**Background**

Chip plants and laboratories that run 200 mm wafers must rinse off the last chemical and dry the wafers before the next step. They need a free-standing spin rinse dryer that takes one full cassette, for a clean room at 18 to 25 °C. We expect to build 150 a year. We make semiconductor process equipment. We have our own machining, sheet-metal, welding, plastics and electrical shops, and outside suppliers for castings, mouldings, extrusions, heat treatment and finishing.

**Goals**

- Rinse and dry 25 wafers in 8 minutes. The rinse ends on time or on the purity of the outgoing water.
- Reach 2,000 rpm within 30 s, fully loaded, and allow 2,800 rpm.
- Inside the wafer chamber, nothing that turns touches a fixed part. Wafers leave without static charge.
- Gloves need not touch the door. The rotor cannot be driven unless the door is shut and locked. A power cut leaves it locked, and the door undriven. An emergency stop is within the operator's reach.
- Chips of broken wafers are caught before the house drain. One litre of leaked water is held and reported.

**Constraints**

- Cassette: low-profile process type, 233 mm wide, 204 mm long, feet within 138 mm, 25 slots at 6.35 mm, 2.4 kg full. It is set down no higher than 1,300 mm above the floor.
- Space with the door shut, cables and house pipes apart: 800 mm wide, 850 mm deep, 2,000 mm high.
- Dry mass up to 200 kg. Two people can roll it away. It does not tip under 200 N at its top.
- Supply: one 120 V, 15 A outlet, at most 12 A drawn.
- Deionised water at 1.7 to 2.1 bar, up to 12 L/min, with a return line; nitrogen at 2.1 to 2.4 bar, up to 220 L/min; both on 9.53 mm tube. Dry air at 5.5 bar on 6.35 mm tube.
- Drain to 42.2 mm PVC pipe, exhaust to 48.3 mm PVC pipe.
- Nothing that corrodes may meet water or nitrogen on its way to the wafers.

# The design

**What the brief asks of the machine**

The hard cases are speed and cleanliness. At 2,800 rpm (293 rad/s) a part 124 mm off the axis feels about 1,090 g. Rotor and cassette weigh about 11.4 kg. At a mean radius of 120 mm that is 0.16 kg m², so 2,000 rpm (209 rad/s) in 30 s needs 0.16 × 209 / 30 = 1.1 N m plus air drag.

**A bowl that leans back**

A vertical axis with a lid on top would lay the wafers flat, with water standing on each, and hang a wet lid over them. I lay the axis nearly level, so the wafers stand on edge and the cassette goes in from the front. A fully level axis would let vibration walk the cassette toward the door. Leaning the axis back 10° presses it on the rotor's back plate with 2.4 × 9.81 × sin 10° = 4 N, and gives the 290 mm deep bowl 50 mm of fall to its drain.

**Stacking the cabinet**

The bowl module is 450 mm wide and the controller's face 272 mm. Side by side in a 40 mm frame they need 802 mm, over the limit before any clearance. So I stack them: waste trap below, module in the middle, controller and mains above. The frame is 700 mm square. The cassette's foot then rests about 1,140 mm above the floor.

**A cage that survives its own weight**

The cassette sits on a back plate and inside a front ring, 300 mm across, joined by rods. A 12.7 mm guide rod at 124 mm radius carries 10.5 N/mm of its own weight at 2,800 rpm. Over 196 mm with fixed ends that is 10.5 × 196² / 12 / 201 = 167 MPa, before the cassette leans on it. Annealed 316L is only sure of about 170 MPa. The cage is therefore 17-4PH, aged after welding.

The cassette's body lies off the axis, by an estimated 38 kg mm. Left uncorrected, that is 0.038 × 293² = 3.3 kN at 2,800 rpm. The ring's wide side and a counterweight behind the plate balance it, so the rotor is true only with a cassette in it.

**Turning it without rubbing**

A belt sheds dust and pulls the shaft sideways, so a 375 W brushless motor drives the shaft directly. Its 1.8 N m gives about 0.16 × 209 / 1.8 = 19 s to 2,000 rpm. A lip seal on the 44 mm hub would rub at 6.5 m/s beside the wafers. Instead a ridge on the shaft sleeve runs in a PVDF labyrinth, purged with nitrogen and drained, with 1 mm of gap. The labyrinth rides on the motor, so its gap holds while the six rubber mounts give. The hub has 6 mm of room in the bowl's back, and a sway switch is set to stop the drive first.

**Stopping upright**

The cassette can only leave upright. A 20 mm air cylinder pushes a roller onto a heart cam on the motor's tail: 314 mm² × 0.55 MPa = 173 N. The cam's gentler flank rises 23 mm over 200°, so it turns the rotor with about 1.1 N m. The empty rotor's heavy side resists with 0.4 N m at most.

**A door nobody touches**

A squeezed gasket 1.2 m round, at 1 N/mm, would load the door with 1.2 kN. I use a hollow FKM seal inflated to 0.2 bar. Slack, it clears the 12.7 mm acrylic window by 0.5 mm. A 25 mm cylinder swings the door 95°, where its back stands 200 mm from the bowl's centre, clear of the 181 mm bore radius.

A bolt slides behind the head of a pin on the door. A coded door sensor, a switch behind the pin and a switch on the bolt's cylinder must all agree before the drive is enabled. Without current the bolt's valve keeps air on the locking side, and the door's valve vents both ends of its cylinder. If the air failed too, a plain cylinder would leave the bolt to friction. This one has a spring that pushes the bolt home with 5 to 10 N, and yields to the air that draws it back with 85 mm² × 0.55 MPa = 47 N.

**Water, gas and the drain**

Eight PVDF nozzles with 1.5 mm orifices spray cones, so none needs aiming. Eight 0.8 mm gas nozzles pass an estimated 1.8 g/s. Heating that by 70 K takes 1.8 × 1.04 × 70 = 131 W, well within the 375 W cartridge. A 290 W blanket warms the bowl, and two emitters ionise a separate gas stream.

Rinse water passes a resistivity cell in a drain box. The crest of its weir is 33 mm up and the electrodes' axis ends at 31 mm, so water running over the crest covers them. A notch to the floor lets chips through to the trap and empties the well afterwards.

**Making 150 a year**

That number pays for programs and simple fixtures, but not for injection moulds or castings.

- Bowl: 316L sheet, laser cut, rolled, TIG welded and electropolished. The 1.9 mm shell stops short at the bottom, where a half-round channel closes it.
- Rotor: laser-cut and milled plates with turned rods, whose feet fill holes in the plate and are welded round.
- Brackets, walls and pan: laser-cut sheet, mostly bent to an inside radius of one thickness, with clinch nuts where threads would be too short.
- Cabinet: sawn 6063 slot profile and routed polypropylene panels, left room in their slots to grow when warm.
- Rinse manifold, valve bodies and cold gas header: PVDF milled from bar. Hot gas blocks: 316L. Drain box, trap and pipes: PVC.
- Door seal and valve diaphragms: pressed in simple rubber moulds.

I buy the motor's active parts, bearings, cylinders, solenoid valves, tube fittings, filter, trap screen, sensors, switchgear and castors.

**Order of assembly**

Posts, floor, lower panels and waste pipe come first. The module is built on the bench: bowl on the pan, then stand, motor, rotor and door, then plumbing and rear panel. It is lowered onto two bearers and over the waste spigot, and bolted from above. Upper panels, shroud, controller, mains panel and roof follow.

**Check against the brief**

- Cycle in 8 minutes: to be tested. I expect about 7, with 60 s of rinse and up to 300 s of drying.
- Rinse ended on purity: provided for; the cell's response is to be tested.
- 2,000 rpm in 30 s: to be tested; 19 s worked out before air drag.
- 2,800 rpm: to be tested. The motor is rated for 3,200 rpm; I estimate 250 MPa in the loaded guide rods.
- No turning contact in the chamber: the hub has 6 mm of room, and the sway switch is set to trip within 2 mm; the sway through the resonance, full and empty, is to be tested. Behind the labyrinth the sleeve still has 0.5 mm in the bearing cap.
- Static charge: to be tested.
- Untouched door: met as long as the dry air holds: the cylinder gives at least 3.2 N m, against 3 N × 0.42 m = 1.3 N m from the door's weight. Power cut: met; if the air fails too, the spring keeps the bolt home.
- Interlock: to be tested. The three switches lie in series, and the main board must enable the drive through them.
- Emergency stop: met, 1,630 mm up on the left side by the front post.
- Chips: to be tested. Water rises out of the trap's sump at about 60 mm/s, which may carry fine splinters along. So a ring of 0.5 mm mesh lies on a ledge in the sump, ahead of the outlet, with an estimated 850 mm² of openings. Nine tenths clogged, it should still pass 9 L/min with about 0.45 m of water standing in the down pipe, which rises 0.6 m above the outlet. How soon it clogs is to be tested too. The sump unscrews behind a magnetic cover and brings the screen with it.
- Leaks: met within the module, where the tray under the pan holds about 1.5 L and has a leak switch. Below it a leak is held: kerbs 20 mm high, welded to the cabinet's floor, enclose a square of 352 mm under the trap and the pipes' joints, which holds about 2.4 L. Missed there is the report. That tray needs its own leak switch, and I have yet to work out a way for its lead past the module, which must still slide out, and an input for it on the main board.
- Cassette: the nest is cut to its sizes; fit to be tried. Set-down height met, 1,140 mm against 1,300.
- Space: met, 724 × 763 × 1,810 mm of 800 × 850 × 2,000, over stop button, apron and rear plugs with the castors trailing inward. Left trailing outward on both sides, their brake pedals make the width 2 × (316 + 81.5) = 795 mm, or 798 mm when a little askew, so the bought castors' reach must be measured. Pedals 10 mm longer would make it about 815 mm, so I take short ones, with less room for the foot.
- Mass: estimated 175 kg, to be weighed.
- Rolling: to be tested. Three castors would carry 58 kg each, against 75 kg rated.
- Tipping: to be tested. 175 × 9.81 × 281 / 1,810 = 267 N if the mass is central; 200 N holds while it lies within 70 mm of the middle, which I have yet to work out.
- Current: to be tested. Steady running takes 3.5 + 5.5 + 0.5 = 9.5 A; the drive's peaks come on top, so the amplifier must be set to draw at most 12 - 6 = 6 A.
- Water and nitrogen: to be tested; estimated 7 to 9 and up to 195 L/min.
- Connections: met, 9.53 mm for water, return and nitrogen, 6.35 mm for air, 42.2 mm for the drain and 48.3 mm for the exhaust.
- Corrosion: tubes, valve bodies and manifolds are PFA, PVDF and 316L, but the spray also crosses the 17-4PH cage. Its welds are to be tested for rust in deionised water.
- Clean room at 18 to 25 °C: to be tested, for shed particles and for the controller's heat at 25 °C.

What the layout costs or leaves open:

- On its mounts the spindle resonates somewhere between 800 and 1,750 rpm, by estimate. The drive runs through that band and no recipe may dwell there, which the main board must enforce.
- Started without a cassette, the rotor shakes until the sway switch stops it. That stays open: the main board must refuse such a start, and needs a cassette sensor for it.
- The labyrinth's outer seal does not turn, but its lip shifts on the bowl's back as the motor sways.
- After a power cut or an emergency stop the rotor coasts unbraked behind the locked door. Without current the bolt's valve keeps it locked; once current is back, the main board must keep it bolted until the speed sensor shows standstill. If the air fails too, the spring alone holds the bolt.
- A door caught half open drifts under its own weight, with at most 3 N at its edge.

The model that follows still lacks the floor tray's leak switch and the cassette sensor. I hold back its release until both are in.

design.py (build123d, millimetres) builds the pieces and their assembly, and ends with product, the parts list, where each made piece names the folder of its shop programs. Its other words: bodies: what moves as one, the first standing still; joins: how the copies of a body hold; joints: a tree, each at 0 in the pose drawn; stops: copies that meet at the end of a range; loops: pins that close a linkage; springs: their two ends; order: each copy with the way it comes from, and how far; show: about six seconds of the product at work; beside: lies by the product; bends: pressed aside as the other moves; limbs: a latch, tab or flap that bends as part of its piece; yearly: how many are made in a year; spec: the ratings, loads, sizes and flows of such a product; drives: what moves each axis; tools: tool points with their payload; harnesses: wires and cables with their ends, holds and runs, cut to length. Part 1 of 9:

FILE: design.py
"""Spin rinse dryer for one cassette of 200 mm wafers, in a castored cabinet."""
from functools import cache
from math import cos, radians, sin, sqrt
from typing import NamedTuple

from build123d import *


# ---------------------------------------------------------------- ways, stock and threads
X, Y, Z = Vector(1, 0, 0), Vector(0, 1, 0), Vector(0, 0, 1)
CUT = Mode.SUBTRACT
GAUGE_16, GAUGE_14, GAUGE_11 = 1.52, 1.9, 3.04
PLATE_3_16, PLATE_1_4, PLATE_5_16, PLATE_3_8, PLATE_5_8 = 4.76, 6.35, 7.94, 9.53, 15.88
CLEAR = {3: 3.4, 4: 4.5, 5: 5.5, 6: 6.6, 8: 9, 10: 11}
CLINCH = {3: (4.2, 6.3, 1.5), 4: (5.4, 7.9, 2), 5: (6.4, 8.7, 2), 6: (8.7, 11, 4)}  # shank, body and height of a self-clinching nut
INSERT_HOLE = 5
PRESS = {d: d - 0.02 for d in (2, 4, 5, 6)}  # reamed for dowels
PORT_D, PORT_PITCH, PORT_L, PORT_TAPPED, PORT_CORE = 13.16, 1.337, 11, 13, 11.8  # G1/4, ISO 228
PORT_SEAT = 16.6  # a cone of 90 degrees for the O-ring 11 x 2 under each fitting's shoulder; the thread does not seal
BSP_D, BSP_PITCH, BSP_TAPPED, BSP_CORE = 9.73, 0.907, 7, 8.8  # G1/8
SENSOR_D, SENSOR_PITCH = 8, 1  # IEC 60947-5-2 barrel
HEAVY_WASHER = {4: (4.3, 12, 1.6), 5: (5.3, 15, 2)}  # DIN 7349
PITCH = {3: 0.5, 4: 0.7, 5: 0.8, 6: 1, 8: 1.25, 10: 1.5, 12: 1.75, 58: 1.5, 85: 2, PORT_D: PORT_PITCH}
RELIEF = {3: (2.2, 1.6), 5: (3.7, 1.6), 6: (4.4, 2), 8: (6, 2.65), 10: (7.7, 3), 12: (9.4, 3), 58: (55.7, 3), 85: (82, 4), PORT_D: (11.2, 2.65)}  # root and width of the groove behind a thread


def polar(radius, angle, z=0):
    return Vector(radius * cos(radians(angle)), radius * sin(radians(angle)), z)


def span(width, middle=0):
    return middle - width / 2, middle + width / 2


def facing(at, out, across=None):
    """The place of a piece whose z points along out, and whose x along across."""
    return Location(Plane(at, x_dir=across, z_dir=out))


def point(frame, *at):
    return (frame * Pos(*at)).position


# ---------------------------------------------------------------- cabinet
PROFILE = 40
FRAME_W, FRAME_H = 700, 1700
FRAME_D = FRAME_W  # depth
RAIL_L = FRAME_W - 2 * PROFILE
POST_X = (FRAME_W - PROFILE) / 2
SLOT_W, SLOT_LIP, SLOT_DEEP, SLOT_ROOM, CORE_D = 8.2, 4.5, 12.2, 20, 6.8  # slot 8 profile
KEY_HOLE, CORE_THREAD = 7, 24
STRIP_W, STRIP_T = 12, 1
CASTOR_H = 100
FOOT_W, FOOT_T = 150, PLATE_3_8
FOOT_HOLE = (FOOT_W - PROFILE) / 2
FOOT_HOLES = [(FOOT_HOLE, -FOOT_HOLE), (-FOOT_HOLE, -FOOT_HOLE), (FOOT_HOLE, FOOT_HOLE)]
CASTOR_AT = (36, -41)  # in the pad's outer corner
FRAME_Z = CASTOR_H + FOOT_T
RAIL_Z = [FRAME_Z + PROFILE / 2 + rise for rise in (0, 400, 615, 830, 1445, FRAME_H - PROFILE)]
BAY_H = RAIL_Z[5] - RAIL_Z[4] - PROFILE
UPRIGHT_X = 191
PANEL_T, PANEL_IN = 8, 11.5  # the rest of the slot lets a warm panel grow
PANEL_Y = (PROFILE - PANEL_T) / 2
SURROUND_W, SURROUND_H = 456, 502
HATCH_W, HATCH_H, HATCH_T, HATCH_LAP = 600, 555, 6, 20  # service hatches
HATCH_SCREWS = [(x, y) for x in span(HATCH_W - HATCH_LAP) for y in (-250, 0, 250)]
COVER_W, COVER_H, COVER_GAP, COVER_LAP = 466, 254, 1, 20
GRIP_L, GRIP_W, GRIP_X, GRIP_Y, CUP_WALL, CUP_DEEP, CUP_FLOOR, CUP_SEAT = 132, 34, 119, 55, 5, 20, 4, 1
CUP_LIP = 12  # the fingers hook behind the cover
GRIPS, CUP_L, CUP_W = [(x, GRIP_Y) for x in (-GRIP_X, GRIP_X)], GRIP_L + 2 * (CUP_LIP + CUP_WALL), GRIP_W + 2 * (CUP_LIP + CUP_WALL)
MAGNET_D, MAGNET_T, MAGNET_BARB = 12, 6, 0.4
MAGNETS = [(x, y) for x in (-223, 223) for y in (-80, 80)]
BUTTON_X, BUTTON_PITCH, BUTTON_HOLE, BUTTON_SEAT = 221, 53, 22.3, 6  # IEC 60947-5-1 cut-out
POWER_W, POWER_H, POWER_LAP = 540, 165, 20  # mains panel
POWER_SCREWS = [(x, y) for x in (-260, 0, 260) for y in (-73, 73)]
GLAND_AT = [(x, -30) for x in (-220, 120, 200, 160)]  # cord, power link, signal link, cell link
GLAND_GRIP, LINK_D, CELL_LINK_D = 18, 9.6, 6.5
ISOLATOR_AT, BUZZER_AT = (-205, 25), (80, -15)
STOP_AT, STOP_SEAT, STOP_RECESS_D = (240, -52), 3, 52  # on the left side, by the front post, 1630 above the floor
DIN_X, DIN_L, DIN_H, DIN_SCREW = -45, 200, 7.5, 90
DIN_UNITS = {  # width, height, depth of the shoulders, height and depth of the front, x of the clamps
    "End stop": (9.5, 45, 22, 30, 30, ()), "Breaker": (35.6, 85, 44, 45, 68, (-8.9, 8.9)), "Contactor": (45, 85, 68, 51, 97, (-16.5, -5.5, 5.5, 16.5)),
    "Terminal": (5.2, 48, 32, 22, 42, (0,)), "Fuse terminal": (8.2, 72, 32, 46, 50, (0,))}
DIN_ROW = ["End stop", "Contactor", *["Fuse terminal"] * 4, *["Terminal"] * 3, "Breaker", "End stop"]
CLAMP_RISE = 0.55  # of the shoulders' depth
BRIDGED, BRIDGE_IN, BRIDGE_PIN = ("Fuse terminal", "Terminal"), 4, (2.4, 8)
ISOLATOR_L, ISOLATOR_CLAMPS = 50, (18, 24)
PANEL_EARTHS = {"cord": (140, -52), "feed": (160, -8), "panel": (-85, -45)}  # seen from within
FRAME_EARTH, FRAME_EARTH_DEEP = Vector(PROFILE / 2, -8.5, 170), 8  # through the thick lip of the slot
LEGEND_T = 1
BUTTON_TIES = {f"shelf {k}": at for k, at in enumerate([(-15, 538, 70), (45, 590, 0), (155, 590, 0), *[(211, y, -90) for y in range(520, 100, -130)]], 1)}  # x, y and heading
STOP_TIES = {row: {f"{row} {k}": (x, y, -90) for k, y in enumerate(range(590, 190, -130), 1)} for row, x in (("stop mains", -290), ("stop pair", -255))}
SHELF_TIES = BUTTON_TIES | STOP_TIES["stop mains"] | STOP_TIES["stop pair"]
PUSH_HOLE = 4.8

# ---------------------------------------------------------------- controller
BEZEL_W, BEZEL_H, BEZEL_T, BEZEL_RISE = 272, 108, 3, 2.5
SPIGOT_W, SPIGOT_H, SPIGOT_L, BEZEL_FLOOR = 246, 102, 12, 0.5
DISPLAYS = [(x, 24.5, 104, 18) for x in (-58, 58)]
LAMPS = [(x, y, 9, 3.6) for x in (-105, -53, 10.5, 62.5) for y in (8.5, 2, -4.5)]
KEYS = [(x0 + k * step, y, wide, 14.5) for x0, step, wide, n in ((-101, 21.5, 18.5, 5), (18, 27, 24, 4)) for k in range(n) for y in (-19.5, -37)]
BEZEL_POSTS, BEZEL_POST_D = [(0, -28), *[(x, -3) for x in (-84, -42, 42, 84)]], 7
LENS_T, MAT_T, SWITCH_H = 2, 1, 5.1
CASE_L, CASE_H = 400, 90
CASE_FLOOR = GAUGE_16 - CASE_H / 2
CASE_BACK = -CASE_L - 2 * GAUGE_16
CASE_SIDE_SCREWS = [(y, -6.5) for y in (-25, 25)]
CASE_LID_SCREWS = [(x, z) for x in (-112, 112) for z in (-50, 30 - CASE_L)]
DISPLAY_SCREWS = [*[(x, y) for x in (-118.5, 118.5) for y in (-36.5, 36.5)], *BEZEL_POSTS]
BOARD_T, BOARD_HOLE, BOARD_CORNER = 1.6, 3.2, 3
DISPLAY_BOARD_SIZE, MAIN_BOARD_SIZE = (SPIGOT_W - 1, CASE_H - 5), (110, 160)
MAIN_BOARD_AT, STANDOFF_L, RIBBON_X = (-47, 125), 12, -22
BOARD_RISE = STANDOFF_L - GAUGE_16
MAIN_BOARD_HOLES = [(x, y) for x in (-50, 50) for y in (-75, 0, 75)]
SUPPLY_AT, AMPLIFIER_AT, RELAYS_AT = (-62, 272), (74, 255), [(33, 95), (80, 95)]
AMPLIFIER_HOLES = [(0, -60), (0, 60)]
DRIVE_CLAMPS, DRIVE_CLAMP_PITCH, SIGNAL_CLAMPS, SIGNAL_CLAMP_PITCH = Vector(-34, 0, 43), 10, Vector(26, 0, 46), 3.81
STAY_X, STAY_Y, STAY_FOOT = 40, -28, 22
TRAY_EARTHS = {"inlet": (100, 378), "outlet": (55, 378), "supply": (-35, 218), "amplifier": (-25, 355)}
CASE_SOCKETS = {"Signal outlet": (-90, 23), "Panel socket": (-20, 13), "Power outlet": (32, 23), "Mains inlet": (88, 17)}  # x and shell
CASE_SOCKET_Y, CASE_DSUB_X = 12, -52

# ---------------------------------------------------------------- module: z from the bearers' top
PLINTH_W, PLINTH_H, PLINTH_Y, PLINTH_RIM, PLINTH_FLOOR = 340, 20, (25, 680), 20, 8
PLINTH_BOLT_X = (PLINTH_W - PLINTH_RIM) / 2
PLINTH_SCREWS = [(side * PLINTH_BOLT_X, y) for side in (-1, 1) for y in (42, 665)]
GUSSET_BOLTS, MODULE_BOLTS = ([(side * PLINTH_BOLT_X, FRAME_D / 2 + y) for side in (-1, 1)] for y in (-UPRIGHT_X, UPRIGHT_X))
BEARER_CORE = PROFILE - 2 * SLOT_DEEP
BEARER_THREADS = [Vector(-BEARER_CORE / 2, 0, z) for z in span(2 * PLINTH_BOLT_X)]
BODY_W = 430
PAN_Z, PAN_RIM, PAN_FRONT = PLINTH_H + GAUGE_11, 60, 4
KERB_H, KERB_ROOM, UPSTAND_W, UPSTAND_TOP, LEAK_AT, LEAK_L = 8, 1, 4, 17, (-100, 630), 36  # the pan drains into the plinth, which holds 1.5 litres
GUTTER_W, GUTTER_Y, GUTTER_FLOOR, TRAY_DRAIN = 18, (75, 645), 6, (LEAK_AT[0], 90)
SHROUD_W, SHROUD_T, SHROUD_LOW, SHROUD_TOP, SHROUD_BACK, SHROUD_LIP = 450, 5, 48, 496, 700, 2
SHROUD_IN = SHROUD_W / 2 - SHROUD_T
SHROUD_SCREWS = [(664, 161), (664, 371)]
REAR_Y, REAR_TOP = 690, 488
REAR_IN = REAR_Y - PLATE_3_16
REAR_POST_X, REAR_POST_W, REAR_POST_SCREWS = 193, 25.4, (47, 115)
TRIM_LOW, TRIM_X, TRIM_Z, SHORT_TRIM_X, SHORT_TRIM_TOP = 59, 194, 472, -189, 383
TRIM_SCREWS = [(202, 162), (202, 370), (103, 480), (-103, 480)]
SHORT_TRIM_SCREWS = [(-196, 162), (-196, 370)]
PORT_X, AIR_Z, WATER_Z, GAS_Z, RETURN_Z = 155, 229, 180, 126, 72
UNION_D, AIR_UNION_D = 19.05, 14.29  # 3/4-16 and 9/16-18
SHELLS = {13: (21, 33, 24.6), 17: (27, 37, 28.6), 23: (40, 48, 39)}  # round connectors: thread, flange, screws apart
SOCKET_X, SOCKET_Z = -156, (168, 241)
SOCKET_BACK, SOCKET_FLOOR, SOCKET_NOSE, PLUG_RING, PLUG_L = 24, 5, 19, 9, 62
POWER_PINS, MAINS_PINS, PANEL_PINS = ([*[polar(radius, 60 * k) for k in range(6)], Vector()] for radius in (10, 7, 4.6))
SIGNAL_PINS = [Vector(), *[polar(4.6 * ring, 60 * k / ring) for ring in (1, 2, 3) for k in range(6 * ring)]]
DSUB_Z, DSUB_PITCH, DSUB_SCREW = 315, 33.3, (-122, 353)  # D-sub 15
JACK_L, DSUB_PLUG_L = 6, 46
EXHAUST_X, EXHAUST_Z, EXHAUST_D, EXHAUST_WALL = -176, 429, 48.3, 3.7  # 1-1/2 in PVC pipe
COUPLING_D, COUPLING_L, COUPLING_STUD, COUPLING_NUT = 63, 56, (58, 18), (68, 10)  # its thread and nut
COUPLING_BORE, COUPLING_GROOVE, COUPLING_GROOVE_D = EXHAUST_D + 0.3, (6, 9.4), EXHAUST_D + 4  # for an O-ring 48 x 2.5
PIPE_LEAD = 0.8, 2.5  # on pipe ends that enter an O-ring
APRON_TOP, APRON_LOW, APRON_T, APRON_SCREW = -211, -268, 12.7, (180, -237)
APRON_BLOCK_W, APRON_BLOCK_H, APRON_BLOCK_BACK, APRON_BLOCK_Y = 19.05, 38.1, 48, (22, 40)

# ---------------------------------------------------------------- bowl and door: z out of the face plate, y up along it
TILT = 10
BOWL_AT = (0, 52.5, 284)
FACE_H, FACE_T = 420, PLATE_3_8
BOWL_R, BOWL_L, BOWL_GAP = 181, 290, 6.5
BOWL_OUT = BOWL_R + GAUGE_14
SHELL_WRAP = BOWL_R, GAUGE_14, (-FACE_T, -BOWL_L), BOWL_GAP - 90, 360 - 2 * BOWL_GAP
BACK_R, BACK_Z = 186, -BOWL_L - PLATE_1_4
DRAIN_D, DRAIN_WALL, OUTLET_L = 44.45, 1.6, 34
CHANNEL_WRAP = DRAIN_D / 2 - GAUGE_14, GAUGE_14, (-FACE_T, -BOWL_L), 180, 180
DRAIN_Y = -BOWL_OUT * cos(radians(BOWL_GAP))
SADDLE_W, SADDLE_Z, SADDLE_FOOT, SADDLE_SCREW_X = 210, (-40, -274), (36, -36), 88
GUSSET_X, GUSSET_SEAM, GUSSET_Y, GUSSET_FOOT = 204, (-175, -60), (58, 185), 56
GUSSET_SCREWS = [(186, y) for y in (72, 121)]
SLING_HOLE, GUSSET_SLING, SLING_EARS, SLING_EAR_D = 14, (100, 135), [polar(198, 90 + side * 55) for side in (-1, 1)], 36  # four shackles lift the module, its shroud off
SEAL_IN, SEAL_OUT, SEAL_GROOVE, SEAL_T, SEAL_FOOT = 183, 193, 4, 1.5, 196
SEAL_SEAT, SEAL_SQUEEZE = (2 * SEAL_IN, 2 * SEAL_OUT), 0.3
SEAL_SHOULDER, SEAL_DIP, SEAL_WALL, SEAL_BEAD, SEAL_GAP, CORE_GAP = 8, 2.5, 0.8, 1.4, 0.5, 3.2
CLAMP_BORE, CLAMP_R, CLAMP_SCREW_R, CLAMP_ANGLES = 385.5, 209.5, 203, (15, 45, 75, 135, 195, 225, 255, 315)
CLAMP_REBATE, CLAMP_GRIP, CLAMP_CHAMFER = SEAL_FOOT + 1.2, SEAL_T - SEAL_SQUEEZE, 0.8
CORNER_Y, CORNER_X = 68, -62
GUIDE_SCREWS, BUTTON_SCREW = [(185, 144), (-185, -196)], (-206, 172)
DOOR_H, DOOR_FRONT, WINDOW_T, YOKE_T = 410, 22, 12.7, PLATE_5_8
YOKE_EDGE = [(-8, 195), (71, 195), (99, 178), (193, 178)]
WINDOW_GAP, WINDOW_PIN_L, YOKE_BEVEL = 0.5, 30, 5
WINDOW_MID = DOOR_FRONT - WINDOW_T / 2
HINGE_X, HINGE_Z, HINGE_Y, HINGE_BLOCK_X, HINGE_SCREW_X, HINGE_DOWEL_X = 208, 13.5, 190, 179, 187, 198
HINGE_MID, HINGE_DOWEL_HOLE = (HINGE_Y + DOOR_H / 2) / 2, 4.02
BUSH_BORE = 6.12  # pressing in closes it by 0.04
DOOR_SWING = 95
DOOR_STOP_Y, DOOR_STOP_L, DOOR_STOP_T, DOOR_STOP_H = 188, 82, 12, 25.4
CRANK_R, RAM_ANGLE, RAM_OUT, LINK_L, LINK_W, LINK_T, LINK_IN = 35, 65, 1, 86, 19, 3.4, 9  # door drive
LINK_BOSS, LINK_WINDOW, LINK_BUSH_L = (15, 10), (11, 8), 3.8  # thick and long; wide and long
CRANK_JOURNAL, CRANK_SHANK, CRANK_HEAD = (6, 4.1), (5, 10), (11, 1)  # diameter and length
RAM_Y = -(DOOR_H + CRANK_JOURNAL[1]) / 2  # cylinder, link and eye lie in one plane
PIVOT_W, PIVOT_T, PIVOT_FOOT, PIVOT_BOSS, PIVOT_STUD, PIVOT_SLOT, LINK_EYE = 56, 24, 4.8, 17, (6, 10), 2, 8
LOCK_X, LOCK_Y, BOLT_Y, BOLT_Z, BOLT_STROKE = -132, 193, 187.3, -23.5, 10
LOCK_BLOCK_X, LOCK_BLOCK_Y, LOCK_BLOCK_T = (-158, -112), (173, 205), 28
LOCK_SCREWS = [(-151, 179), (-151, 199)]
LOCK_STUD, LOCK_NECK_D, LOCK_NECK, BOLT_STUD = (6, WINDOW_T - 0.5, DOOR_FRONT - WINDOW_T, 1), 4.6, span(7, BOLT_Z), (3, 6)
LOCK_HEAD_D, LOCK_COLLAR_Z, LOCK_TIP = 11.5, 4, -32.5
LOCK_SEAT_AT, LOCK_SEAT = (LOCK_X - 1, LOCK_Y), (16, LOCK_HEAD_D + 1)
DOOR_SENSOR, DOOR_MAGNET, PIN_SWITCH, PIN_SWITCH_GAP = (-130, -190), (6, 12), (SENSOR_D, 26), 0.5  # the inflated seal opens this gap to 1.1
RINSE_ANGLE, BLOW_ANGLE, BLOW_Z, SEAL_PORT_ANGLE = 228, -8, -38, 142
GAS_ANGLE = 112
NOZZLE_Z = [-82 - 24 * k for k in range(8)]
NOZZLE_SEAT, NOZZLE_COLLAR, NOZZLE_STUD, NOZZLE_BORE, NOZZLE_END = 14, 1.5, (8, 12), 3, 3
RINSE_JET, GAS_JET = (12, 1.5), (6, 0.8)  # height and orifice
SWIRL_D, SWIRL_T, SWIRL_HOLE, SWIRL_R, SWIRL_SKEW = 4.5, 2, 1, 0.9, 30  # swirl disc
BLOW_STUD, BLOW_SEAT, BLOW_BORE_L, BARB_TAPPED, LONG_BARB_TAPPED = (12, 14), (17, 1.5), 30, 6, 11.5
MANIFOLD_W, MANIFOLD_R, MANIFOLD_TOP, MANIFOLD_Z, GASKET_T = 25.4, 198, 210, (-62, -282), 1
RINSE_MANIFOLD_W, NOZZLE_GLAND_D, NOZZLE_GLAND_DEEP = 34.925, 13.2, 1.5  # for O-rings 9 x 2
STUD_L, STUD_FLANGE, STUD_HOLE, STUD_X = 35, 5.5, 6, 11.5  # ISO 13918 PT, M4
MANIFOLD_STUDS = [Vector(x, sqrt(BOWL_OUT ** 2 - (STUD_X - STUD_FLANGE / 2) ** 2), z) for x in (-STUD_X, STUD_X) for z in (-94, -166, -238)]
MANIFOLD_TIES = {name: (-MANIFOLD_W / 2, 204, z) for name, z in (("manifold", -118), ("manifold rear", -254))}
MANIFOLD_INLET, GALLERY_D, GALLERY_L = Vector(0, MANIFOLD_R, MANIFOLD_Z[1]), 10, NOZZLE_Z[0] - MANIFOLD_Z[1] + 8
ION_Z, ION_L, ION_W, ION_RIM, ION_TOP, ION_PORT_R = -165, 120, 44, 20, 212, 200
ION_BODY_W, ION_BODY_Z, ION_SEAT = 76.2, span(ION_L + 2 * ION_RIM, ION_Z), ION_TOP - 19.05  # housing and flange
ION_SEAL_OFF, ION_CORD, ION_GROOVE_W, ION_GROOVE_DEEP = 4.5, 2.5, 3.4, 1.9  # for an O-ring 98 x 2.5
ION_SCREWS, EMITTERS = [(x, ION_Z + z) for x in span(66) for z in range(-66, 67, 44)], (ION_Z + 20, ION_Z - 20)
ION_FLOOR, ION_INLET, ION_INLET_L = 8, Vector(14, ION_PORT_R, ION_Z - ION_L / 2 - ION_RIM), 32
ION_TIES = {f"housing {k}": (x, ION_TOP, -232) for k, x in enumerate((-18, 2), 1)}
SHELL_HOLES = [(8.3, RINSE_ANGLE, NOZZLE_Z), (8.3, GAS_ANGLE, NOZZLE_Z), (12.3, BLOW_ANGLE, [BLOW_Z])]
GASKET_SHEET = 1.2  # before it is squeezed
MANIFOLD_WRAP = BOWL_OUT, GASKET_SHEET, MANIFOLD_Z, 86, 8

# ---------------------------------------------------------------- rotor
AXIS_RISE = 6
ROTOR_D, ROTOR_Z = 300, -264
CASSETTE_L = 204  # 200 mm low-profile process cassette
CAGE_L = CASSETTE_L - PLATE_5_16  # seated on the plate, the cassette ends flush with the ring's face
NEST_FOOT_W, NEST_FOOT_Y, NEST_R, NEST_FLANGE_W, NEST_FLANGE_Y, NEST_WAFER_R = 138, 124, 120, 258, -50, 111.5
NEST_CORNER, NEST_LEAD = 3, 2  # the chamfer that leads the cassette's foot in
ROD_D, ROD_FOOT, ROD_FOOT_HOLE, ROD_FILLET, ROD_NOSE, ROD_POINT, RODS_INSIDE = 12.7, 24.9, 25, 3, 30, 14, 117.5
ROD_ROOT, ROD_TAPER = 17.5, 70
SIDE_ROD_D, SIDE_ROD_END, SIDE_ROD_TAPER = 7.94, 18, 14
RODS = [polar(RODS_INSIDE + ROD_D / 2, 90 + side * angle) for angle in (39, 106) for side in (-1, 1)]
SIDE_RODS = [polar(RODS_INSIDE + ROD_D / 2, angle) for angle in (0, 180)]
NEST_PIN_D, NEST_PIN_L, NEST_PIN_POINT, NEST_PIN_HOLE = 9.4, 20, 12, 9.5
NEST_PINS = [Vector(x, NEST_FLANGE_Y - NEST_PIN_D / 2) for x in span(222)]
BAR_ANGLES, BAR_R, BAR_T, BAR_TAB, BAR_TAB_R, BAR_HOLE, BAR_POCKET = span(86, 270), (104.5, 126.5), 3.42, (3.5, 2.5), 119, 5, 3  # blades
BAR_HEEL_R, BAR_HEEL_L = 142, 70
BAR_SLEEVE_R, BAR_SLEEVE_D, BAR_NOSE, BAR_PIN, BAR_PINS = 105.5, 9.525, 14, (2, 8), [(107.5, z) for z in (20, 98, 176)]
BARS = [polar(BAR_TAB_R, angle) for angle in BAR_ANGLES]
ROTOR_BOLTS = [polar(78, angle) for angle in (0, 90, 180, 255)]
HUB_HOLE, PILOT_D, PILOT_BORE, PILOT_H = 28, 48, 37, 4
WEIGHT_R, WEIGHT_SWEEP, TRIM_WEIGHT_AT = (95, 133), 43, polar(122, 270)

# ---------------------------------------------------------------- spindle and motor
DRIVE_Z, DRIVE_D, HUB_D, HUB_L = ROTOR_Z - PLATE_3_8, 177.8, 44, 29
NOSE_D, SLEEVE_L, RIDGE_D, RIDGE_T = 25, 38, 64, 4
SLEEVE_GROOVE, SLEEVE_GROOVE_D = span(2.65, 32), 28.1  # for an O-ring 25 x 2
HUB_STUD, HUB_SLOT, HUB_SLOT_DEEP, HUB_SLOT_ANGLE = (10, 20), (24, 2.4), 3, 50
HUB_FLANGE_D, HUB_HEAD_D, HUB_HEAD_H = PILOT_BORE - 1, HUB_HOLE - 0.5, 9
LABYRINTH_D, LABYRINTH_T, LABYRINTH_GAP, LABYRINTH_PORT = 100, 13, 1, 5.5
LABYRINTH_SCREWS = [polar(42, 45 + 90 * k) for k in range(4)]
LABYRINTH_BORE, GAS_GROOVE, GAS_GROOVE_D = HUB_D + 2 * LABYRINTH_GAP, span(4.6, LABYRINTH_PORT), 52
LABYRINTH_HUB, LABYRINTH_HUB_L = 60, 5.5  # the rear ring's is its pilot in the bearing cap; the front ring's carries a V-ring
LABYRINTH_SUMP, LABYRINTH_SUMP_AT, LABYRINTH_DRAIN = (11, 7), Vector(0, -34, 3), Vector(0, -LABYRINTH_D / 2, LABYRINTH_T / 2)
DRAIN_BARB_D, DRAIN_BARB_THREAD = 6, 9
SWAY_ROOM, SWAY_Y, SWAY_Z, SWAY_BODY, SWAY_STYLUS = 6, -68, -10, (-16, 20), (3, 46)
SWAY_HOLE, SWAY_LUG_W, SWAY_LUG_HOLE = 4.2, 26, 9.5  # the stylus is centred with the rotor loaded, and trips before the ring has swung 2
STRIKER_W, STRIKER_FOOT, STRIKER_SCREWS = 36, 12.5, (24, 18)  # apart, and along the motor
MOTOR_Z = DRIVE_Z - HUB_L - SLEEVE_L
MOTOR_D, MOTOR_L, MOTOR_FLAT = 139.7, 140, 66
STATOR_D, STATOR_BORE, STATOR_Z, STATOR_L, MAGNET_BORE, LEADS_Z = 100, 56, -55, 40, 36, -103
STATOR_SLOTS, STATOR_SLOT, SLOT_MOUTH = 12, [(30, 4.4), (43, 7.9)], 2.5  # half a slot, between teeth of even width
LEAD_PORT, LEAD_HOLE = Vector(0, MOTOR_D / 2, LEADS_Z), 18
FRONT_BEARING, REAR_BEARING, REAR_BEARING_Z = (30, 62, 16), (25, 52, 15), -139  # 6206, 6205
CAP_D, CAP_T, BELL_T = 101.6, 11, 20
CAP_FLOOR, CAP_VENT_D, CAP_VENT_L, CAP_VENT_Z, CAP_VENTS = 3.5, 4, 22, 5, span(46, 270)
RIDGE_Z = CAP_T + LABYRINTH_T
CAP_SCREWS = [polar(40, 90 * k) for k in range(4)]
BELL_SCREWS = [polar(60, 45 + 90 * k) for k in range(4)]
BELL_Z = -MOTOR_L - BELL_T
TAIL_D, CAM_Z, CAM_HUB_L = 20, -173, 10
CAM_LOW, CAM_RISE, CAM_FLANKS = 14, 23, (200, -160)  # degrees from the root to the point
CAM_ROOT_R, CAM_ROOT_ANGLE = 7.5, -91  # the flanks are unequal, so the roller seats a degree from the root
DISC_Z, DISC_D, DISC_SLOTS = CAM_Z - PLATE_1_4 - CAM_HUB_L, 104, 30
NOSE_KEY, NOSE_KEYWAY, TAIL_KEY, TAIL_KEYWAY = (8, 7, 20), NOSE_D / 2 + 3.3, (6, 6, 18), TAIL_D / 2 + 2.8  # DIN 6885
NOSE_Z, NOSE_TAPPED, TAIL_TAPPED, WHEEL_RELIEF = SLEEVE_L + HUB_L - 1, 22, 16, (2, 0.6)
GROUND_SEATS = [(NOSE_D - 0.02, NOSE_Z - 1, -0.5), (FRONT_BEARING[0] + 0.01, -0.5, -FRONT_BEARING[2]),  # diameter, free end, shoulder
                (REAR_BEARING[0] + 0.01, REAR_BEARING_Z - REAR_BEARING[2], REAR_BEARING_Z)]
PLUNGER_D, PLUNGER_Z, ROLLER_Y, PLUNGER_TOP, PLUNGER_STROKE = 16, CAM_Z - PLATE_1_4 / 2, 47.5, 100, 25
GUIDE_Y, GUIDE_T, GUIDE_PIN_Y = (56, 106), 35, 67
PLUNGER_STUD, FORK_GAP, FORK_ROOT, PLUNGER_GROOVE, PLUNGER_GROOVE_Y = (6, 10, PLUNGER_TOP - ROLLER_Y, 1), 7, 9.5, (PLUNGER_STROKE + 6, 4.4), 6
FORK_POST_X, FORK_POST, FORK_POST_L = -60, (9.525, 25.4), 24
GUIDE_BOLTS, FORK_SCREWS = [(-17, 61), (17, 61)], [(FORK_POST_X, y) for y in span(19)]
WING_W, WING_H, WING_Y, WING_Z, WING_SCREWS = 50.8, 38.1, -19, (25, -195), [(6, z) for z in (-22, -70, -118)]
MOUNT_X, MOUNT_Z, MOUNT_D, MOUNT_H = 97, (5, -85, -175), 30, 20
STAND_X, STAND_OUT, STAND_Y, STAND_SCREW_Y, WEB_Y = 70, 116, (412, 570), (432, 550), 470

# ---------------------------------------------------------------- process valves: z from the ports' axis
VALVE_BASE, VALVE_BODY_L, VALVE_W, VALVE_BODY_H, VALVE_LIFT = 22, 52, 44.45, 31.75, 3
VALVE_LOW = PLATE_3_16 - VALVE_BASE
VALVE_TOP = VALVE_LOW + VALVE_BODY_H
VALVE_SCREWS, VALVE_FEET = [(x, y) for x in span(34) for y in span(34)], [(x, 0) for x in span(28)]
VALVE_PORTS = [(X * side * VALVE_BODY_L / 2, X * side) for side in (-1, 1)]
VALVE_INLET_D, VALVE_INLET_L, VALVE_WAY, VALVE_WAY_L, VALVE_WAYS = 7, 28, 6, 9.5, [(0, 0), (10.5, 0)]
DIAPHRAGM_D, DIAPHRAGM_T, DIAPHRAGM_GRIP, ROLL_D, ROLL_R = 36, 1, 0.8, 20, 3
DIAPHRAGM_Z, DIAPHRAGM_SEAT_D = VALVE_TOP - DIAPHRAGM_GRIP, DIAPHRAGM_D + 1.5
POPPET_T, POPPET_NECK, POPPET_STUD = 3, 7, (5, 11, DIAPHRAGM_GRIP, 1)
CHAMBER_D, SEAT_D, SEAT_H = 28, 9, 1.5
SEAT_Z = DIAPHRAGM_Z - POPPET_T
BONNET_D, BONNET_H, BONNET_BAR, BONNET_FLANGE, BONNET_ROOM = 40, 47.5, 60, 14, 5  # from here on z is from the body's top
PISTON_D, PISTON_Z, STEM_D, STEM_TAPPED, LIFT_STOP_D = 32, (14.5, 21), 12, 12, 15
STEM_PLAY, PISTON_PLAY = 0.1, 0.25  # the acetal grows more than its bore when warm
PISTON_GROOVES = [(9.55, 8, 2), (28.7, 17.75, 2.65)]  # root, middle and width, for O-rings 9 x 1.5 and 28 x 2
VALVE_SPRING = {"wire": 2.2, "outer": 20, "active_coils": 4, "free_length": 31.5, "fitted_length": 20, "ends": "closed"}  # 105 N shut, 132 N open
VALVE_CAP_Z = PISTON_Z[1] + VALVE_SPRING["fitted_length"]
CIRCLIP_Z, CIRCLIP_T, CIRCLIP_GROOVE_D, CIRCLIP_GROOVE_W = VALVE_CAP_Z + GAUGE_11, 1.2, 33.7, 1.3  # DIN 472, 32
PILOT_PORT, PILOT_PORT_L, PILOT_RISER, RISER_D = Vector(0, -VALVE_W / 2, 9.5), 11.5, Vector(0, -13, BONNET_FLANGE), 4
WEEP_HOLE, WEEP_D = Vector(0, VALVE_W / 2, 2.5), 2
PILOT_GROMMET = 9, 5, 12  # hole, bore and rim

# ---------------------------------------------------------------- plumbing
TUBE_D, TUBE_BORE, TUBE_BEND = 9.53, 6.35, 25  # 3/8 in PFA tube
TUBE_IN, TUBE_GAP, TUBE_NUT = 14, 12, 19
CONNECTOR_L, TEE_L, CHECK_L, FILTER_L, FILTER_D = 28, 28, 60, 130, 50
TRICKLE_D, TRICKLE_FLANGE, TRICKLE_NOSE = 0.8, 1.5, 3  # 0.4 L/min at 2 bar
VALVE_L = VALVE_BODY_L / 2 + CONNECTOR_L
WALL_X, WALL_Y, WALL_FLANGE, WALL_SCREW_Y = PORT_X - VALVE_BASE, (440, 650), 21, (455, 635)
WALL_FOOT_X, WALL_TOP_X, DECK_SCREW_Y = WALL_X + 12, WALL_X - 13, (455, 570)
LINE_Y, HEADER_Y, HEADER_X, HEADER_W, HEADER_H = 400, 615, (10, 115), 32, 36
FILTER_X, PURGE_X, DRY_X, SWITCH_X = 80, 90, 35, 58
HEADER_SCREWS = [(107, 9), (28, 10)]
HEADER_BORE, HEADER_BORE_L, HEADER_FEED, BLEED_D = 9, PURGE_X - HEADER_X[0] + 8, 8, 0.5
HEATER_Y, HEATER_W, HEATER_L, HEATER_H, HEATER_PORT, CARTRIDGE_L = 466, 76.2, 120, 31.75, 22, 90
HEATER_SCREWS = [(-32, 40), (32, 80)]
HEATER_LOW, HEATER_TOP, CARTRIDGE_HOLE = PLATE_1_4 - VALVE_BASE, PLATE_1_4 - VALVE_BASE + HEATER_H, 12.5
HEATER_PORTS, HEATER_PLUG, HEATER_BORE_L = [Vector(x, 0, 0) for x in span(2 * HEATER_PORT)], Vector(-HEATER_W / 2, HEATER_L - 18, 0), HEATER_L - 10
CUT_OUT_AT, THERMOCOUPLE_AT, THERMOCOUPLE_L = Vector(HEATER_PORT, 60, HEATER_TOP), Vector(-HEATER_PORT, 70, HEATER_TOP), 12  # over the inlet bore, over the outlet bore
HEATER_PLUG_L, HEATER_PLUG_TAPPED = 8, 9
BAFFLE_D, BAFFLE_BODY, BAFFLE_NECK, BAFFLE_ENDS, BAFFLE_COLLARS = 11.1, (26, 96), 8, (PORT_L + 0.2, HEATER_BORE_L - 0.1), (18, 107)  # along the heater's bores
BAFFLE_WAY, BAFFLE_WAY_L, BAFFLE_CROSS, BAFFLE_CROSS_Z = 5.5, 13.5, 4.5, 21.5
CLIP_Z, CLIP_SCREW = 280, 20
BANK_AT, BANK_HOLES, BANK_L, BANK_W, BANK_T = (545, 285), [(-71, -22), (71, 22)], 156, 57.15, 25.4
BANK_GALLERY_Z, BANK_GALLERY_Y = 11, (11.5, -1.5)  # supply, exhaust
BANK_MOUTHS = [(Vector(side * BANK_L / 2, y, BANK_GALLERY_Z), X * side) for y in BANK_GALLERY_Y for side in (-1, 1)]
BANK_INLET, BANK_OUTLET_Z, REGULATOR_L = Vector(60, BANK_GALLERY_Y[0], 0), {"A": 18, "B": 7.5}, 24
SOLENOID_PORTS, SOLENOID_PORT_D, SOLENOID_SCREWS = {"A": -20, "B": -10, "R": 0, "P": 10}, 2.8, [(-5, -15), (5, 5)]
SOLENOID_W, SOLENOID_Y, SOLENOID_H, COIL_SOCKET = 15, (-25, 15), 19, Vector(0, 40, 9)
SOLENOID_PORT_L = {port: BANK_T - BANK_OUTLET_Z.get(port, BANK_GALLERY_Z) for port in SOLENOID_PORTS}
BANK_OUTLET_L = {port: BANK_W / 2 + SOLENOID_PORTS[port] + 2 for port in BANK_OUTLET_Z}
STATIONS = {name: 16 * k - 56 for k, name in enumerate(("door", "rinse", "bolt", "seal", "dry", "purge", "positioner", "ioniser"))}
TWO_WAY = ("door", "bolt", "positioner")  # the cylinders, which take air at both ends
ONE_WAY = [name for name in STATIONS if name not in TWO_WAY]
OUTLETS = {**{name: (x, "A") for name, x in STATIONS.items()}, **{f"{name} back": (STATIONS[name], "B") for name in TWO_WAY},
           "bolt": (STATIONS["bolt"], "B"), "bolt back": (STATIONS["bolt"], "A")}  # B has air at rest, so the door stays bolted if the current fails; only the door's valve rests with both ports vented
BARB_L, ELBOW_RISE, WIDE_BARB_L, BLEED_X, SPLITTER_Z = 10, 5.5, 15, (42, 52), (7, 17)
BARB_THREAD, LONG_BARB_THREAD = 4, 10  # in metal and in plastics
PILOT_DROP = Vector(0, PILOT_PORT.Y - ELBOW_RISE, -VALVE_BASE)
HOSE_WINDOW, HOSE_HOLE, WIRE_HOLE, POWER_HOLE, TIE_RISE = (545, 354, 140, 36), (480, 352), (612, 200), (612, 145), 4.5
SPLITTER_STUD = PORT_L + 8  # with room for the nut that seals it and locks its barbs upward
SPLITTER_D, SPLITTER_L, SPLITTER_FLAT, SPLITTER_BORE, SPLITTER_BORE_L = 22, 24, 9.5, 6, SPLITTER_STUD + 20
EARTH_AT, BELL_EARTH = [(634, 85), (598, 85), (462, 92), (565, 70)], (-20, -58)
REAR_EARTH = Vector(-202, REAR_IN, 215)  # tapped through the panel behind the short trim; the powder is masked under the washer
BOWL_EARTH, HEATER_EARTH = Vector(-92, -173, SADDLE_Z[1] - PLATE_3_16 / 2), Vector(32.5, 98, HEATER_TOP)
HV_AT, HV_HOLES = (510, 185), [(-50, 0), (50, 0)]
BOX_X, BOX_W, BOX_Y, BOX_H, BOX_WALL, BOX_LID = -21, 108, (322, 390), 84, 12, 12.7
BOX_EAR, BOX_EAR_W, BOX_EAR_L, BOX_EAR_ROOT = 8, 84, 36, 7.5
BOX_SHIM, BOX_EAR_HOLE, BOX_FLOAT = 2, 9, 2.5  # the box finds its place on the bowl's outlet, within 2 each way, and is shimmed and screwed down there
BOX_EAR_Z, SKIRT_Z, SKIRT_W, DRIP_GROOVE, DRIP_DEEP = PAN_Z + BOX_SHIM, UPSTAND_TOP + BOX_FLOAT, 12, (3.5, 10), 1.5
LID_GASKET_SHEET, LID_GAP, LID_PORT, LID_SCREWS = 3, 2, (-10, 2), [(x, y) for x in span(94) for y in (-22, 27)]  # from the lid's middle
BOX_MID, BOX_ROOM, BOX_CORNER, WASTE_X, WASTE_LEAD = 360, 40, 8, -44, 1.5
BOX_SCREWS = [(x, BOX_Y[1] + BOX_EAR_L - 10) for x in span(64, BOX_X)]
BOX_SEAL_Z, RISER_Z, RISER_LOW = -315, -339, 50
CELL_TIP, CELL_SLANT, CELL_L, ELECTRODE_L, CELL_BAY = Vector(2, 367, 20), 45, 60, 15, 23
CELL_WAY = Vector(sin(radians(CELL_SLANT)), 0, cos(radians(CELL_SLANT)))
CELL_SEAT = CELL_TIP + CELL_WAY * CELL_L
CELL_BROW = CELL_SEAT.Z + (CELL_SEAT.X - BOX_X - BOX_W / 2) * CELL_WAY.X / CELL_WAY.Z
WELL_W, WEIR_T, WEIR_Z, WEIR_NOTCH = 42, 4, 33, 14.3  # the notch passes 4.5 L/min with the water at the crest
BOX_INLET_D, BOX_GROOVE_D, BOX_GROOVE_W, WASTE_SOCKET, EXHAUST_SOCKET = DRAIN_D + 0.25, DRAIN_D + 4, 3.4, 42.4, EXHAUST_D + 0.1
WASTE_D, WASTE_WALL, WASTE_Z, WASTE_IN, WASTE_END = 42.2, 3.6, 350, 10, 740  # 1-1/4 in PVC pipe
WASTE_GROOVE, WASTE_GROOVE_D, WASTE_SOCKET_D, WASTE_SEAT = (3, 6), WASTE_D - 3, 50, 20
WASTE_CEMENTED, REST_Y = 26, 470
KEEPER_W, KEEPER_SCREWS = 60, [(side * 22, side * 22) for side in (-1, 1)]
TRAP_D, TRAP_TOP, TRAP_ROOM_D, TRAP_ROOF, TRAP_OUTLET = 100, 58, 68, 28, 36  # z from the waste pipe's axis
TRAP_JOINT, TRAP_THREAD, TRAP_NECK, TRAP_DIP = -30, (85, 16), 28, -75
TRAP_GROOVE, TRAP_GROOVE_D = (3, 6.4), 75.7  # from the neck's end, for an O-ring 75 x 2.5, greased and squeezed 14%
SLIP_GROOVE, SLIP_GROOVE_D, SLIP_SCREW_Z, SLIP_SCREW_L = (31, 34.4), 46.2, 42, 30  # for an O-ring 42 x 2.5
SUMP_D, SUMP_BORE, SUMP_DEEP, SUMP_FLOOR, SUMP_THREAD_L, SUMP_RECESS_D, SUMP_GRIP = 98, 80, 75, 8, 13, 86, 30
SUMP_HEXAGON = 32, 12  # across flats, high
TRAP_SCREEN, SCREEN_LEDGE_D = (WASTE_D + 0.5, SUMP_BORE - 0.5, 1.5), 76  # bore, outside and thickness
SCREEN_Z = -TRAP_NECK - 0.2 - TRAP_SCREEN[2]  # the ledge, from the sump's mouth
FLOOR_KERB_L, FLOOR_KERB_H, FLOOR_KERB_Y = 360, 20, 450  # four make a square tray on the floor, which holds 2.4 litres

# ---------------------------------------------------------------- frames
SIDES = [Pos(0, FRAME_D / 2, 0) * Rot(0, 0, 90 * k) for k in range(4)]  # front, right, rear, left
FRONT, RIGHT, REAR, LEFT = range(4)
MODULE = Pos(0, 0, RAIL_Z[3] + PROFILE / 2)
LEAN = Location(BOWL_AT, (90 - TILT, 0, 0))  # the bowl within the module
BOWL = MODULE * LEAN
SPINDLE = BOWL * Pos(0, AXIS_RISE, 0)
MOTOR = SPINDLE * Pos(0, 0, MOTOR_Z)
UP, OUT = Plane(LEAN).y_dir, Plane(LEAN).z_dir


def down_to(height, start, way):
    """Where a line reaches that height."""
    return start + way * ((height - start.Z) / way.Z)


def back_to(depth, start):
    """Where a line along the bowl's axis reaches that depth."""
    return start + OUT * ((depth - start.Y) / OUT.Y)


MANIFOLD_END = MANIFOLD_Z[1] - CONNECTOR_L + TUBE_IN
RINSE_PORT, GAS_PORT = (point(LEAN, polar(MANIFOLD_R, angle, MANIFOLD_END)) for angle in (RINSE_ANGLE, GAS_ANGLE))
RINSE_TURN, GAS_TURN = back_to(LINE_Y, RINSE_PORT), back_to(415, GAS_PORT)
LINE_Z = GAS_TURN.Z
DECK_Z = LINE_Z - VALVE_BASE
HEATER_X = GAS_PORT.X + HEATER_PORT
HEATER_END = HEATER_Y - CONNECTOR_L + TUBE_IN

GAS_VALVE_Y = HEADER_Y - HEADER_W / 2 - CONNECTOR_L - TUBE_GAP - VALVE_L
GAS_VALVE_END = GAS_VALVE_Y - VALVE_L + TUBE_IN
ION_VALVE_X = HEADER_X[0] - CONNECTOR_L - TUBE_GAP - VALVE_L
RINSE_VALVE_Y = LINE_Y + TEE_L + TUBE_GAP + VALVE_L
LOOP_Y = RINSE_VALVE_Y + VALVE_L + TUBE_GAP + TEE_L
CHECK_Z = WATER_Z + TEE_L + TUBE_GAP
FILTER_Z = DECK_Z - CONNECTOR_L - TUBE_GAP - FILTER_L
UNION_IN, UNION_OUT = 33, 24
UNION_END = REAR_Y - UNION_IN + TUBE_IN
TUBES = {
    "water": [(PORT_X, UNION_END, WATER_Z), (PORT_X, LOOP_Y + TEE_L - TUBE_IN, WATER_Z)],
    "return": [(PORT_X, UNION_END, RETURN_Z), (PORT_X, LOOP_Y, RETURN_Z), (PORT_X, LOOP_Y, WATER_Z - TEE_L + TUBE_IN - TRICKLE_FLANGE)],
    "gas": [(PORT_X, UNION_END, GAS_Z), (PORT_X, HEADER_Y, GAS_Z), (FILTER_X, HEADER_Y, GAS_Z), (FILTER_X, HEADER_Y, FILTER_Z + TUBE_IN)],
    "rinse": [(PORT_X, LINE_Y, WATER_Z - TEE_L + TUBE_IN), (PORT_X, LINE_Y, RINSE_TURN.Z), RINSE_TURN, RINSE_PORT],
    "purge": [(PURGE_X, GAS_VALVE_END, LINE_Z), (PURGE_X, LINE_Y, LINE_Z), (PORT_X, LINE_Y, LINE_Z), (PORT_X, LINE_Y, CHECK_Z + CHECK_L - TUBE_IN)],
    "dry": [(DRY_X, GAS_VALVE_END, LINE_Z), (DRY_X, LINE_Y, LINE_Z), (HEATER_X + HEATER_PORT, LINE_Y, LINE_Z), (HEATER_X + HEATER_PORT, HEATER_END, LINE_Z)],
    "hot": [(GAS_PORT.X, HEATER_END, LINE_Z), GAS_TURN, GAS_PORT],
}
RISER_FOOT, RISER_HEAD = (down_to(z, point(LEAN, EXHAUST_X, 0, RISER_Z), UP) for z in (RISER_LOW, EXHAUST_Z))
EXHAUST = [Vector(BOX_X - BOX_W / 2 + 8, RISER_FOOT.Y, RISER_LOW), RISER_FOOT, RISER_HEAD, Vector(EXHAUST_X, REAR_Y + COUPLING_L / 2 - 5, EXHAUST_Z)]
SADDLE_Y = [down_to(PAN_Z + PLATE_3_16 / 2, point(LEAN, 0, 0, z), UP).Y for z in SADDLE_Z]
SADDLE_SCREWS = [[(side * SADDLE_SCREW_X, y + 0.7 * foot) for side in (-1, 1)] for y, foot in zip(SADDLE_Y, SADDLE_FOOT)]
RAM_WAY = Vector(cos(radians(RAM_ANGLE)), 0, sin(radians(RAM_ANGLE)))
CRANK_AT = Vector(HINGE_X - CRANK_R, RAM_Y, HINGE_Z)
OPEN_DOOR = Plane(BOWL * Pos(HINGE_X, DOOR_STOP_Y, HINGE_Z) * Rot(0, DOOR_SWING, 0) * Pos(0, 0, DOOR_FRONT - HINGE_Z))  # its front face
DOOR_STOP_WAY = Vector(OPEN_DOOR.z_dir.X, 0, OPEN_DOOR.z_dir.Z)

# ---------------------------------------------------------------- bought units
# swivel castor with brake, 75 x 25 PU, plate 77 x 67, 75 kg, short pedal that reaches 81.5 from the swivel axis
CASTOR_D = 75  # wheel diameter
CASTOR_W = 25  # tread width
CASTOR_PL = 77  # plate length
CASTOR_PW = 67  # plate width
CASTOR_PT = 2.5  # plate thickness
CASTOR_HX = 61.5  # bolt holes apart, along the plate's length
CASTOR_HY = 51.5  # bolt holes apart, along its width
CASTOR_HOLE = 8.2  # bolt hole
CASTOR_OFF = 30  # axle behind the swivel axis
CASTOR_HUB = 32  # hub length, between the fork's legs
CASTOR_AXLE = 8  # axle bolt
CASTOR_T = 2.5  # fork sheet thickness
CASTOR_RACE = 50  # diameter of the swivel bearing
CASTOR_RH = 9  # height of the swivel bearing

# industrial push button 22 mm, momentary, flush, 1 NO
BUTTON_BEZEL = 29.5  # bezel diameter
BUTTON_BEZEL_H = 11  # bezel height
BUTTON_THREAD = 22  # barrel thread, major diameter
BUTTON_BUTTON = 22.5  # button diameter
BUTTON_TRAVEL = 4  # button travel
BUTTON_PANEL = 2  # panel thickness for which the nut is drawn
BUTTON_BLOCKS = [-10]  # x of each contact block's middle
BUTTON_BLOCK_L = 40  # contact block length, along y
BUTTON_DEPTH = 52  # depth behind the panel's front

# T-slot nut for profile, slot 8, M8, drop-in with ball, steel
TNUT_THREAD = 8  # thread diameter
TNUT_L = 22  # length along the groove
TNUT_W = 13.5  # width under the lips
TNUT_B = 6.4  # thickness under the lips
TNUT_EDGE = 4  # height of the upright sides, above the bevels
TNUT_NECK = 7.8  # width of the rib that stands in the opening
TNUT_RIB = 1.2  # height of that rib
TNUT_END = 8  # from the thread's axis to the near end
TNUT_BALL = 3.5  # diameter of the sprung ball
TNUT_OUT = 1.3  # the ball stands out, pressed in by the groove's floor

# round air cylinder 25 x 50, magnetic piston, 295 N at 6 bar
RAM_BORE = 25  # piston diameter
RAM_STROKE = 50  # stroke
RAM_TUBE = 26.5  # barrel diameter
RAM_D = 30  # end caps' diameter
RAM_CAP = 17  # end caps' length
RAM_BE = 22  # nose thread
RAM_BP = 1.5  # its pitch
RAM_BF = 22  # its length
RAM_ROD = 10  # rod diameter
RAM_WF = 28  # shoulder to the rod's thread, drawn in
RAM_KK = 10  # rod thread
RAM_PITCH = 1.25  # its pitch
RAM_AM = 22  # its length
RAM_SW = 9  # rod's spanner flats
RAM_PIVOT = 126  # shoulder to the rear pivot, with the stroke
RAM_EW = 16  # rear eye's width
RAM_CD = 8  # rear pivot's hole
RAM_EYE = 12  # rear eye's radius


class Compact(NamedTuple):
    """A compact air cylinder with M5 ports: its body, its fixing holes and its rod."""
    side: float
    length: float
    holes_apart: float
    hole: float
    rod: float
    rod_out: float
    rod_thread: float
    rod_tapped: float

    @property
    def ports(self):
        return [Vector(0, -self.side / 2, z) for z in (COMPACT_CAP / 2, self.length - COMPACT_CAP / 2)]

    @property
    def tip(self):
        return Z * (self.length + self.rod_out)


COMPACT_CAP = 12
LATCH_SIZE, INDEX_SIZE = Compact(27.5, 45, 16, 3.3, 6, 4.5, 3, 8), Compact(35.5, 62, 22, 4.2, 10, 6, 6, 12)  # 12 x 10 and 20 x 25
REED_SLOT, REED_L, REED_LEAD = [(0, 2.6), (-2.3, 2.6), (-2.3, 3.2), (-4.5, 3.2)], 22, Vector(4, 0, -8)  # half the T-slot for a switch, from the cylinder's face

# panel buzzer 22 mm, 24 V, 80 dB
BUZZER_D, BUZZER_H, BUZZER_L, BUZZER_CLAMPS = 29, 12, 40, 10

# enclosed power supply 24 V 50 W, 2.2 A, 99 x 82 x 30
SUPPLY_L = 99  # length
SUPPLY_W = 82  # width
SUPPLY_H = 30  # height
SUPPLY_HOLES = [[-37.0, -31.0], [-37.0, 31.0], [37.0, -31.0], [37.0, 31.0]]  # threaded holes in the base, x and y
SUPPLY_THREAD = 3  # their thread
SUPPLY_SCREW_IN = 2  # how deep a screw may enter the base
SUPPLY_ENDS = 5  # screw terminals
SUPPLY_PITCH = 9.5  # terminals, centre to centre
SUPPLY_STEP = 17  # length of the terminals' end
SUPPLY_VENTS = [8, 8]  # ventilation holes along and across
SUPPLY_VENT_X = -8.5  # middle of the ventilation holes

# solid state relay 10 A, 24 to 380 V AC, control 3 to 32 V DC
RELAY_L = 60  # length
RELAY_W = 45  # width
RELAY_H = 23  # height
RELAY_BASE = 3  # metal base's thickness
RELAY_PITCH = 47.6  # between the two mounting holes
RELAY_HOLE = 4.5  # mounting hole, and slot at the other end
RELAY_TY = 12.7  # terminals, from the middle line
RELAY_M1 = 4  # mains terminal screws, M
RELAY_M2 = 3  # control terminal screws, M

# emergency stop button 22 mm, 40 mm head, twist release, 2 NC
STOP_D = 22  # threaded body in the hole
STOP_COLLAR = 29.5  # collar diameter
STOP_COLLAR_H = 11  # collar height
STOP_HEAD = 40  # mushroom head diameter
STOP_HEAD_H = 19  # head height
STOP_RISE = 39  # head's top above the panel
STOP_TRAVEL = 5  # travel to the latch
STOP_PANEL = 2  # panel thickness that it is drawn for
STOP_MAX_PANEL = 5  # thickest panel
STOP_NUT = 29  # fixing ring diameter
STOP_NUT_H = 6  # fixing ring height
STOP_DEEP = 47  # depth behind the panel's front
STOP_BLOCK_W = 10  # width of one contact block
STOP_BLOCK_L = 38  # length of the contact blocks
STOP_BLOCKS = 2  # contact blocks side by side
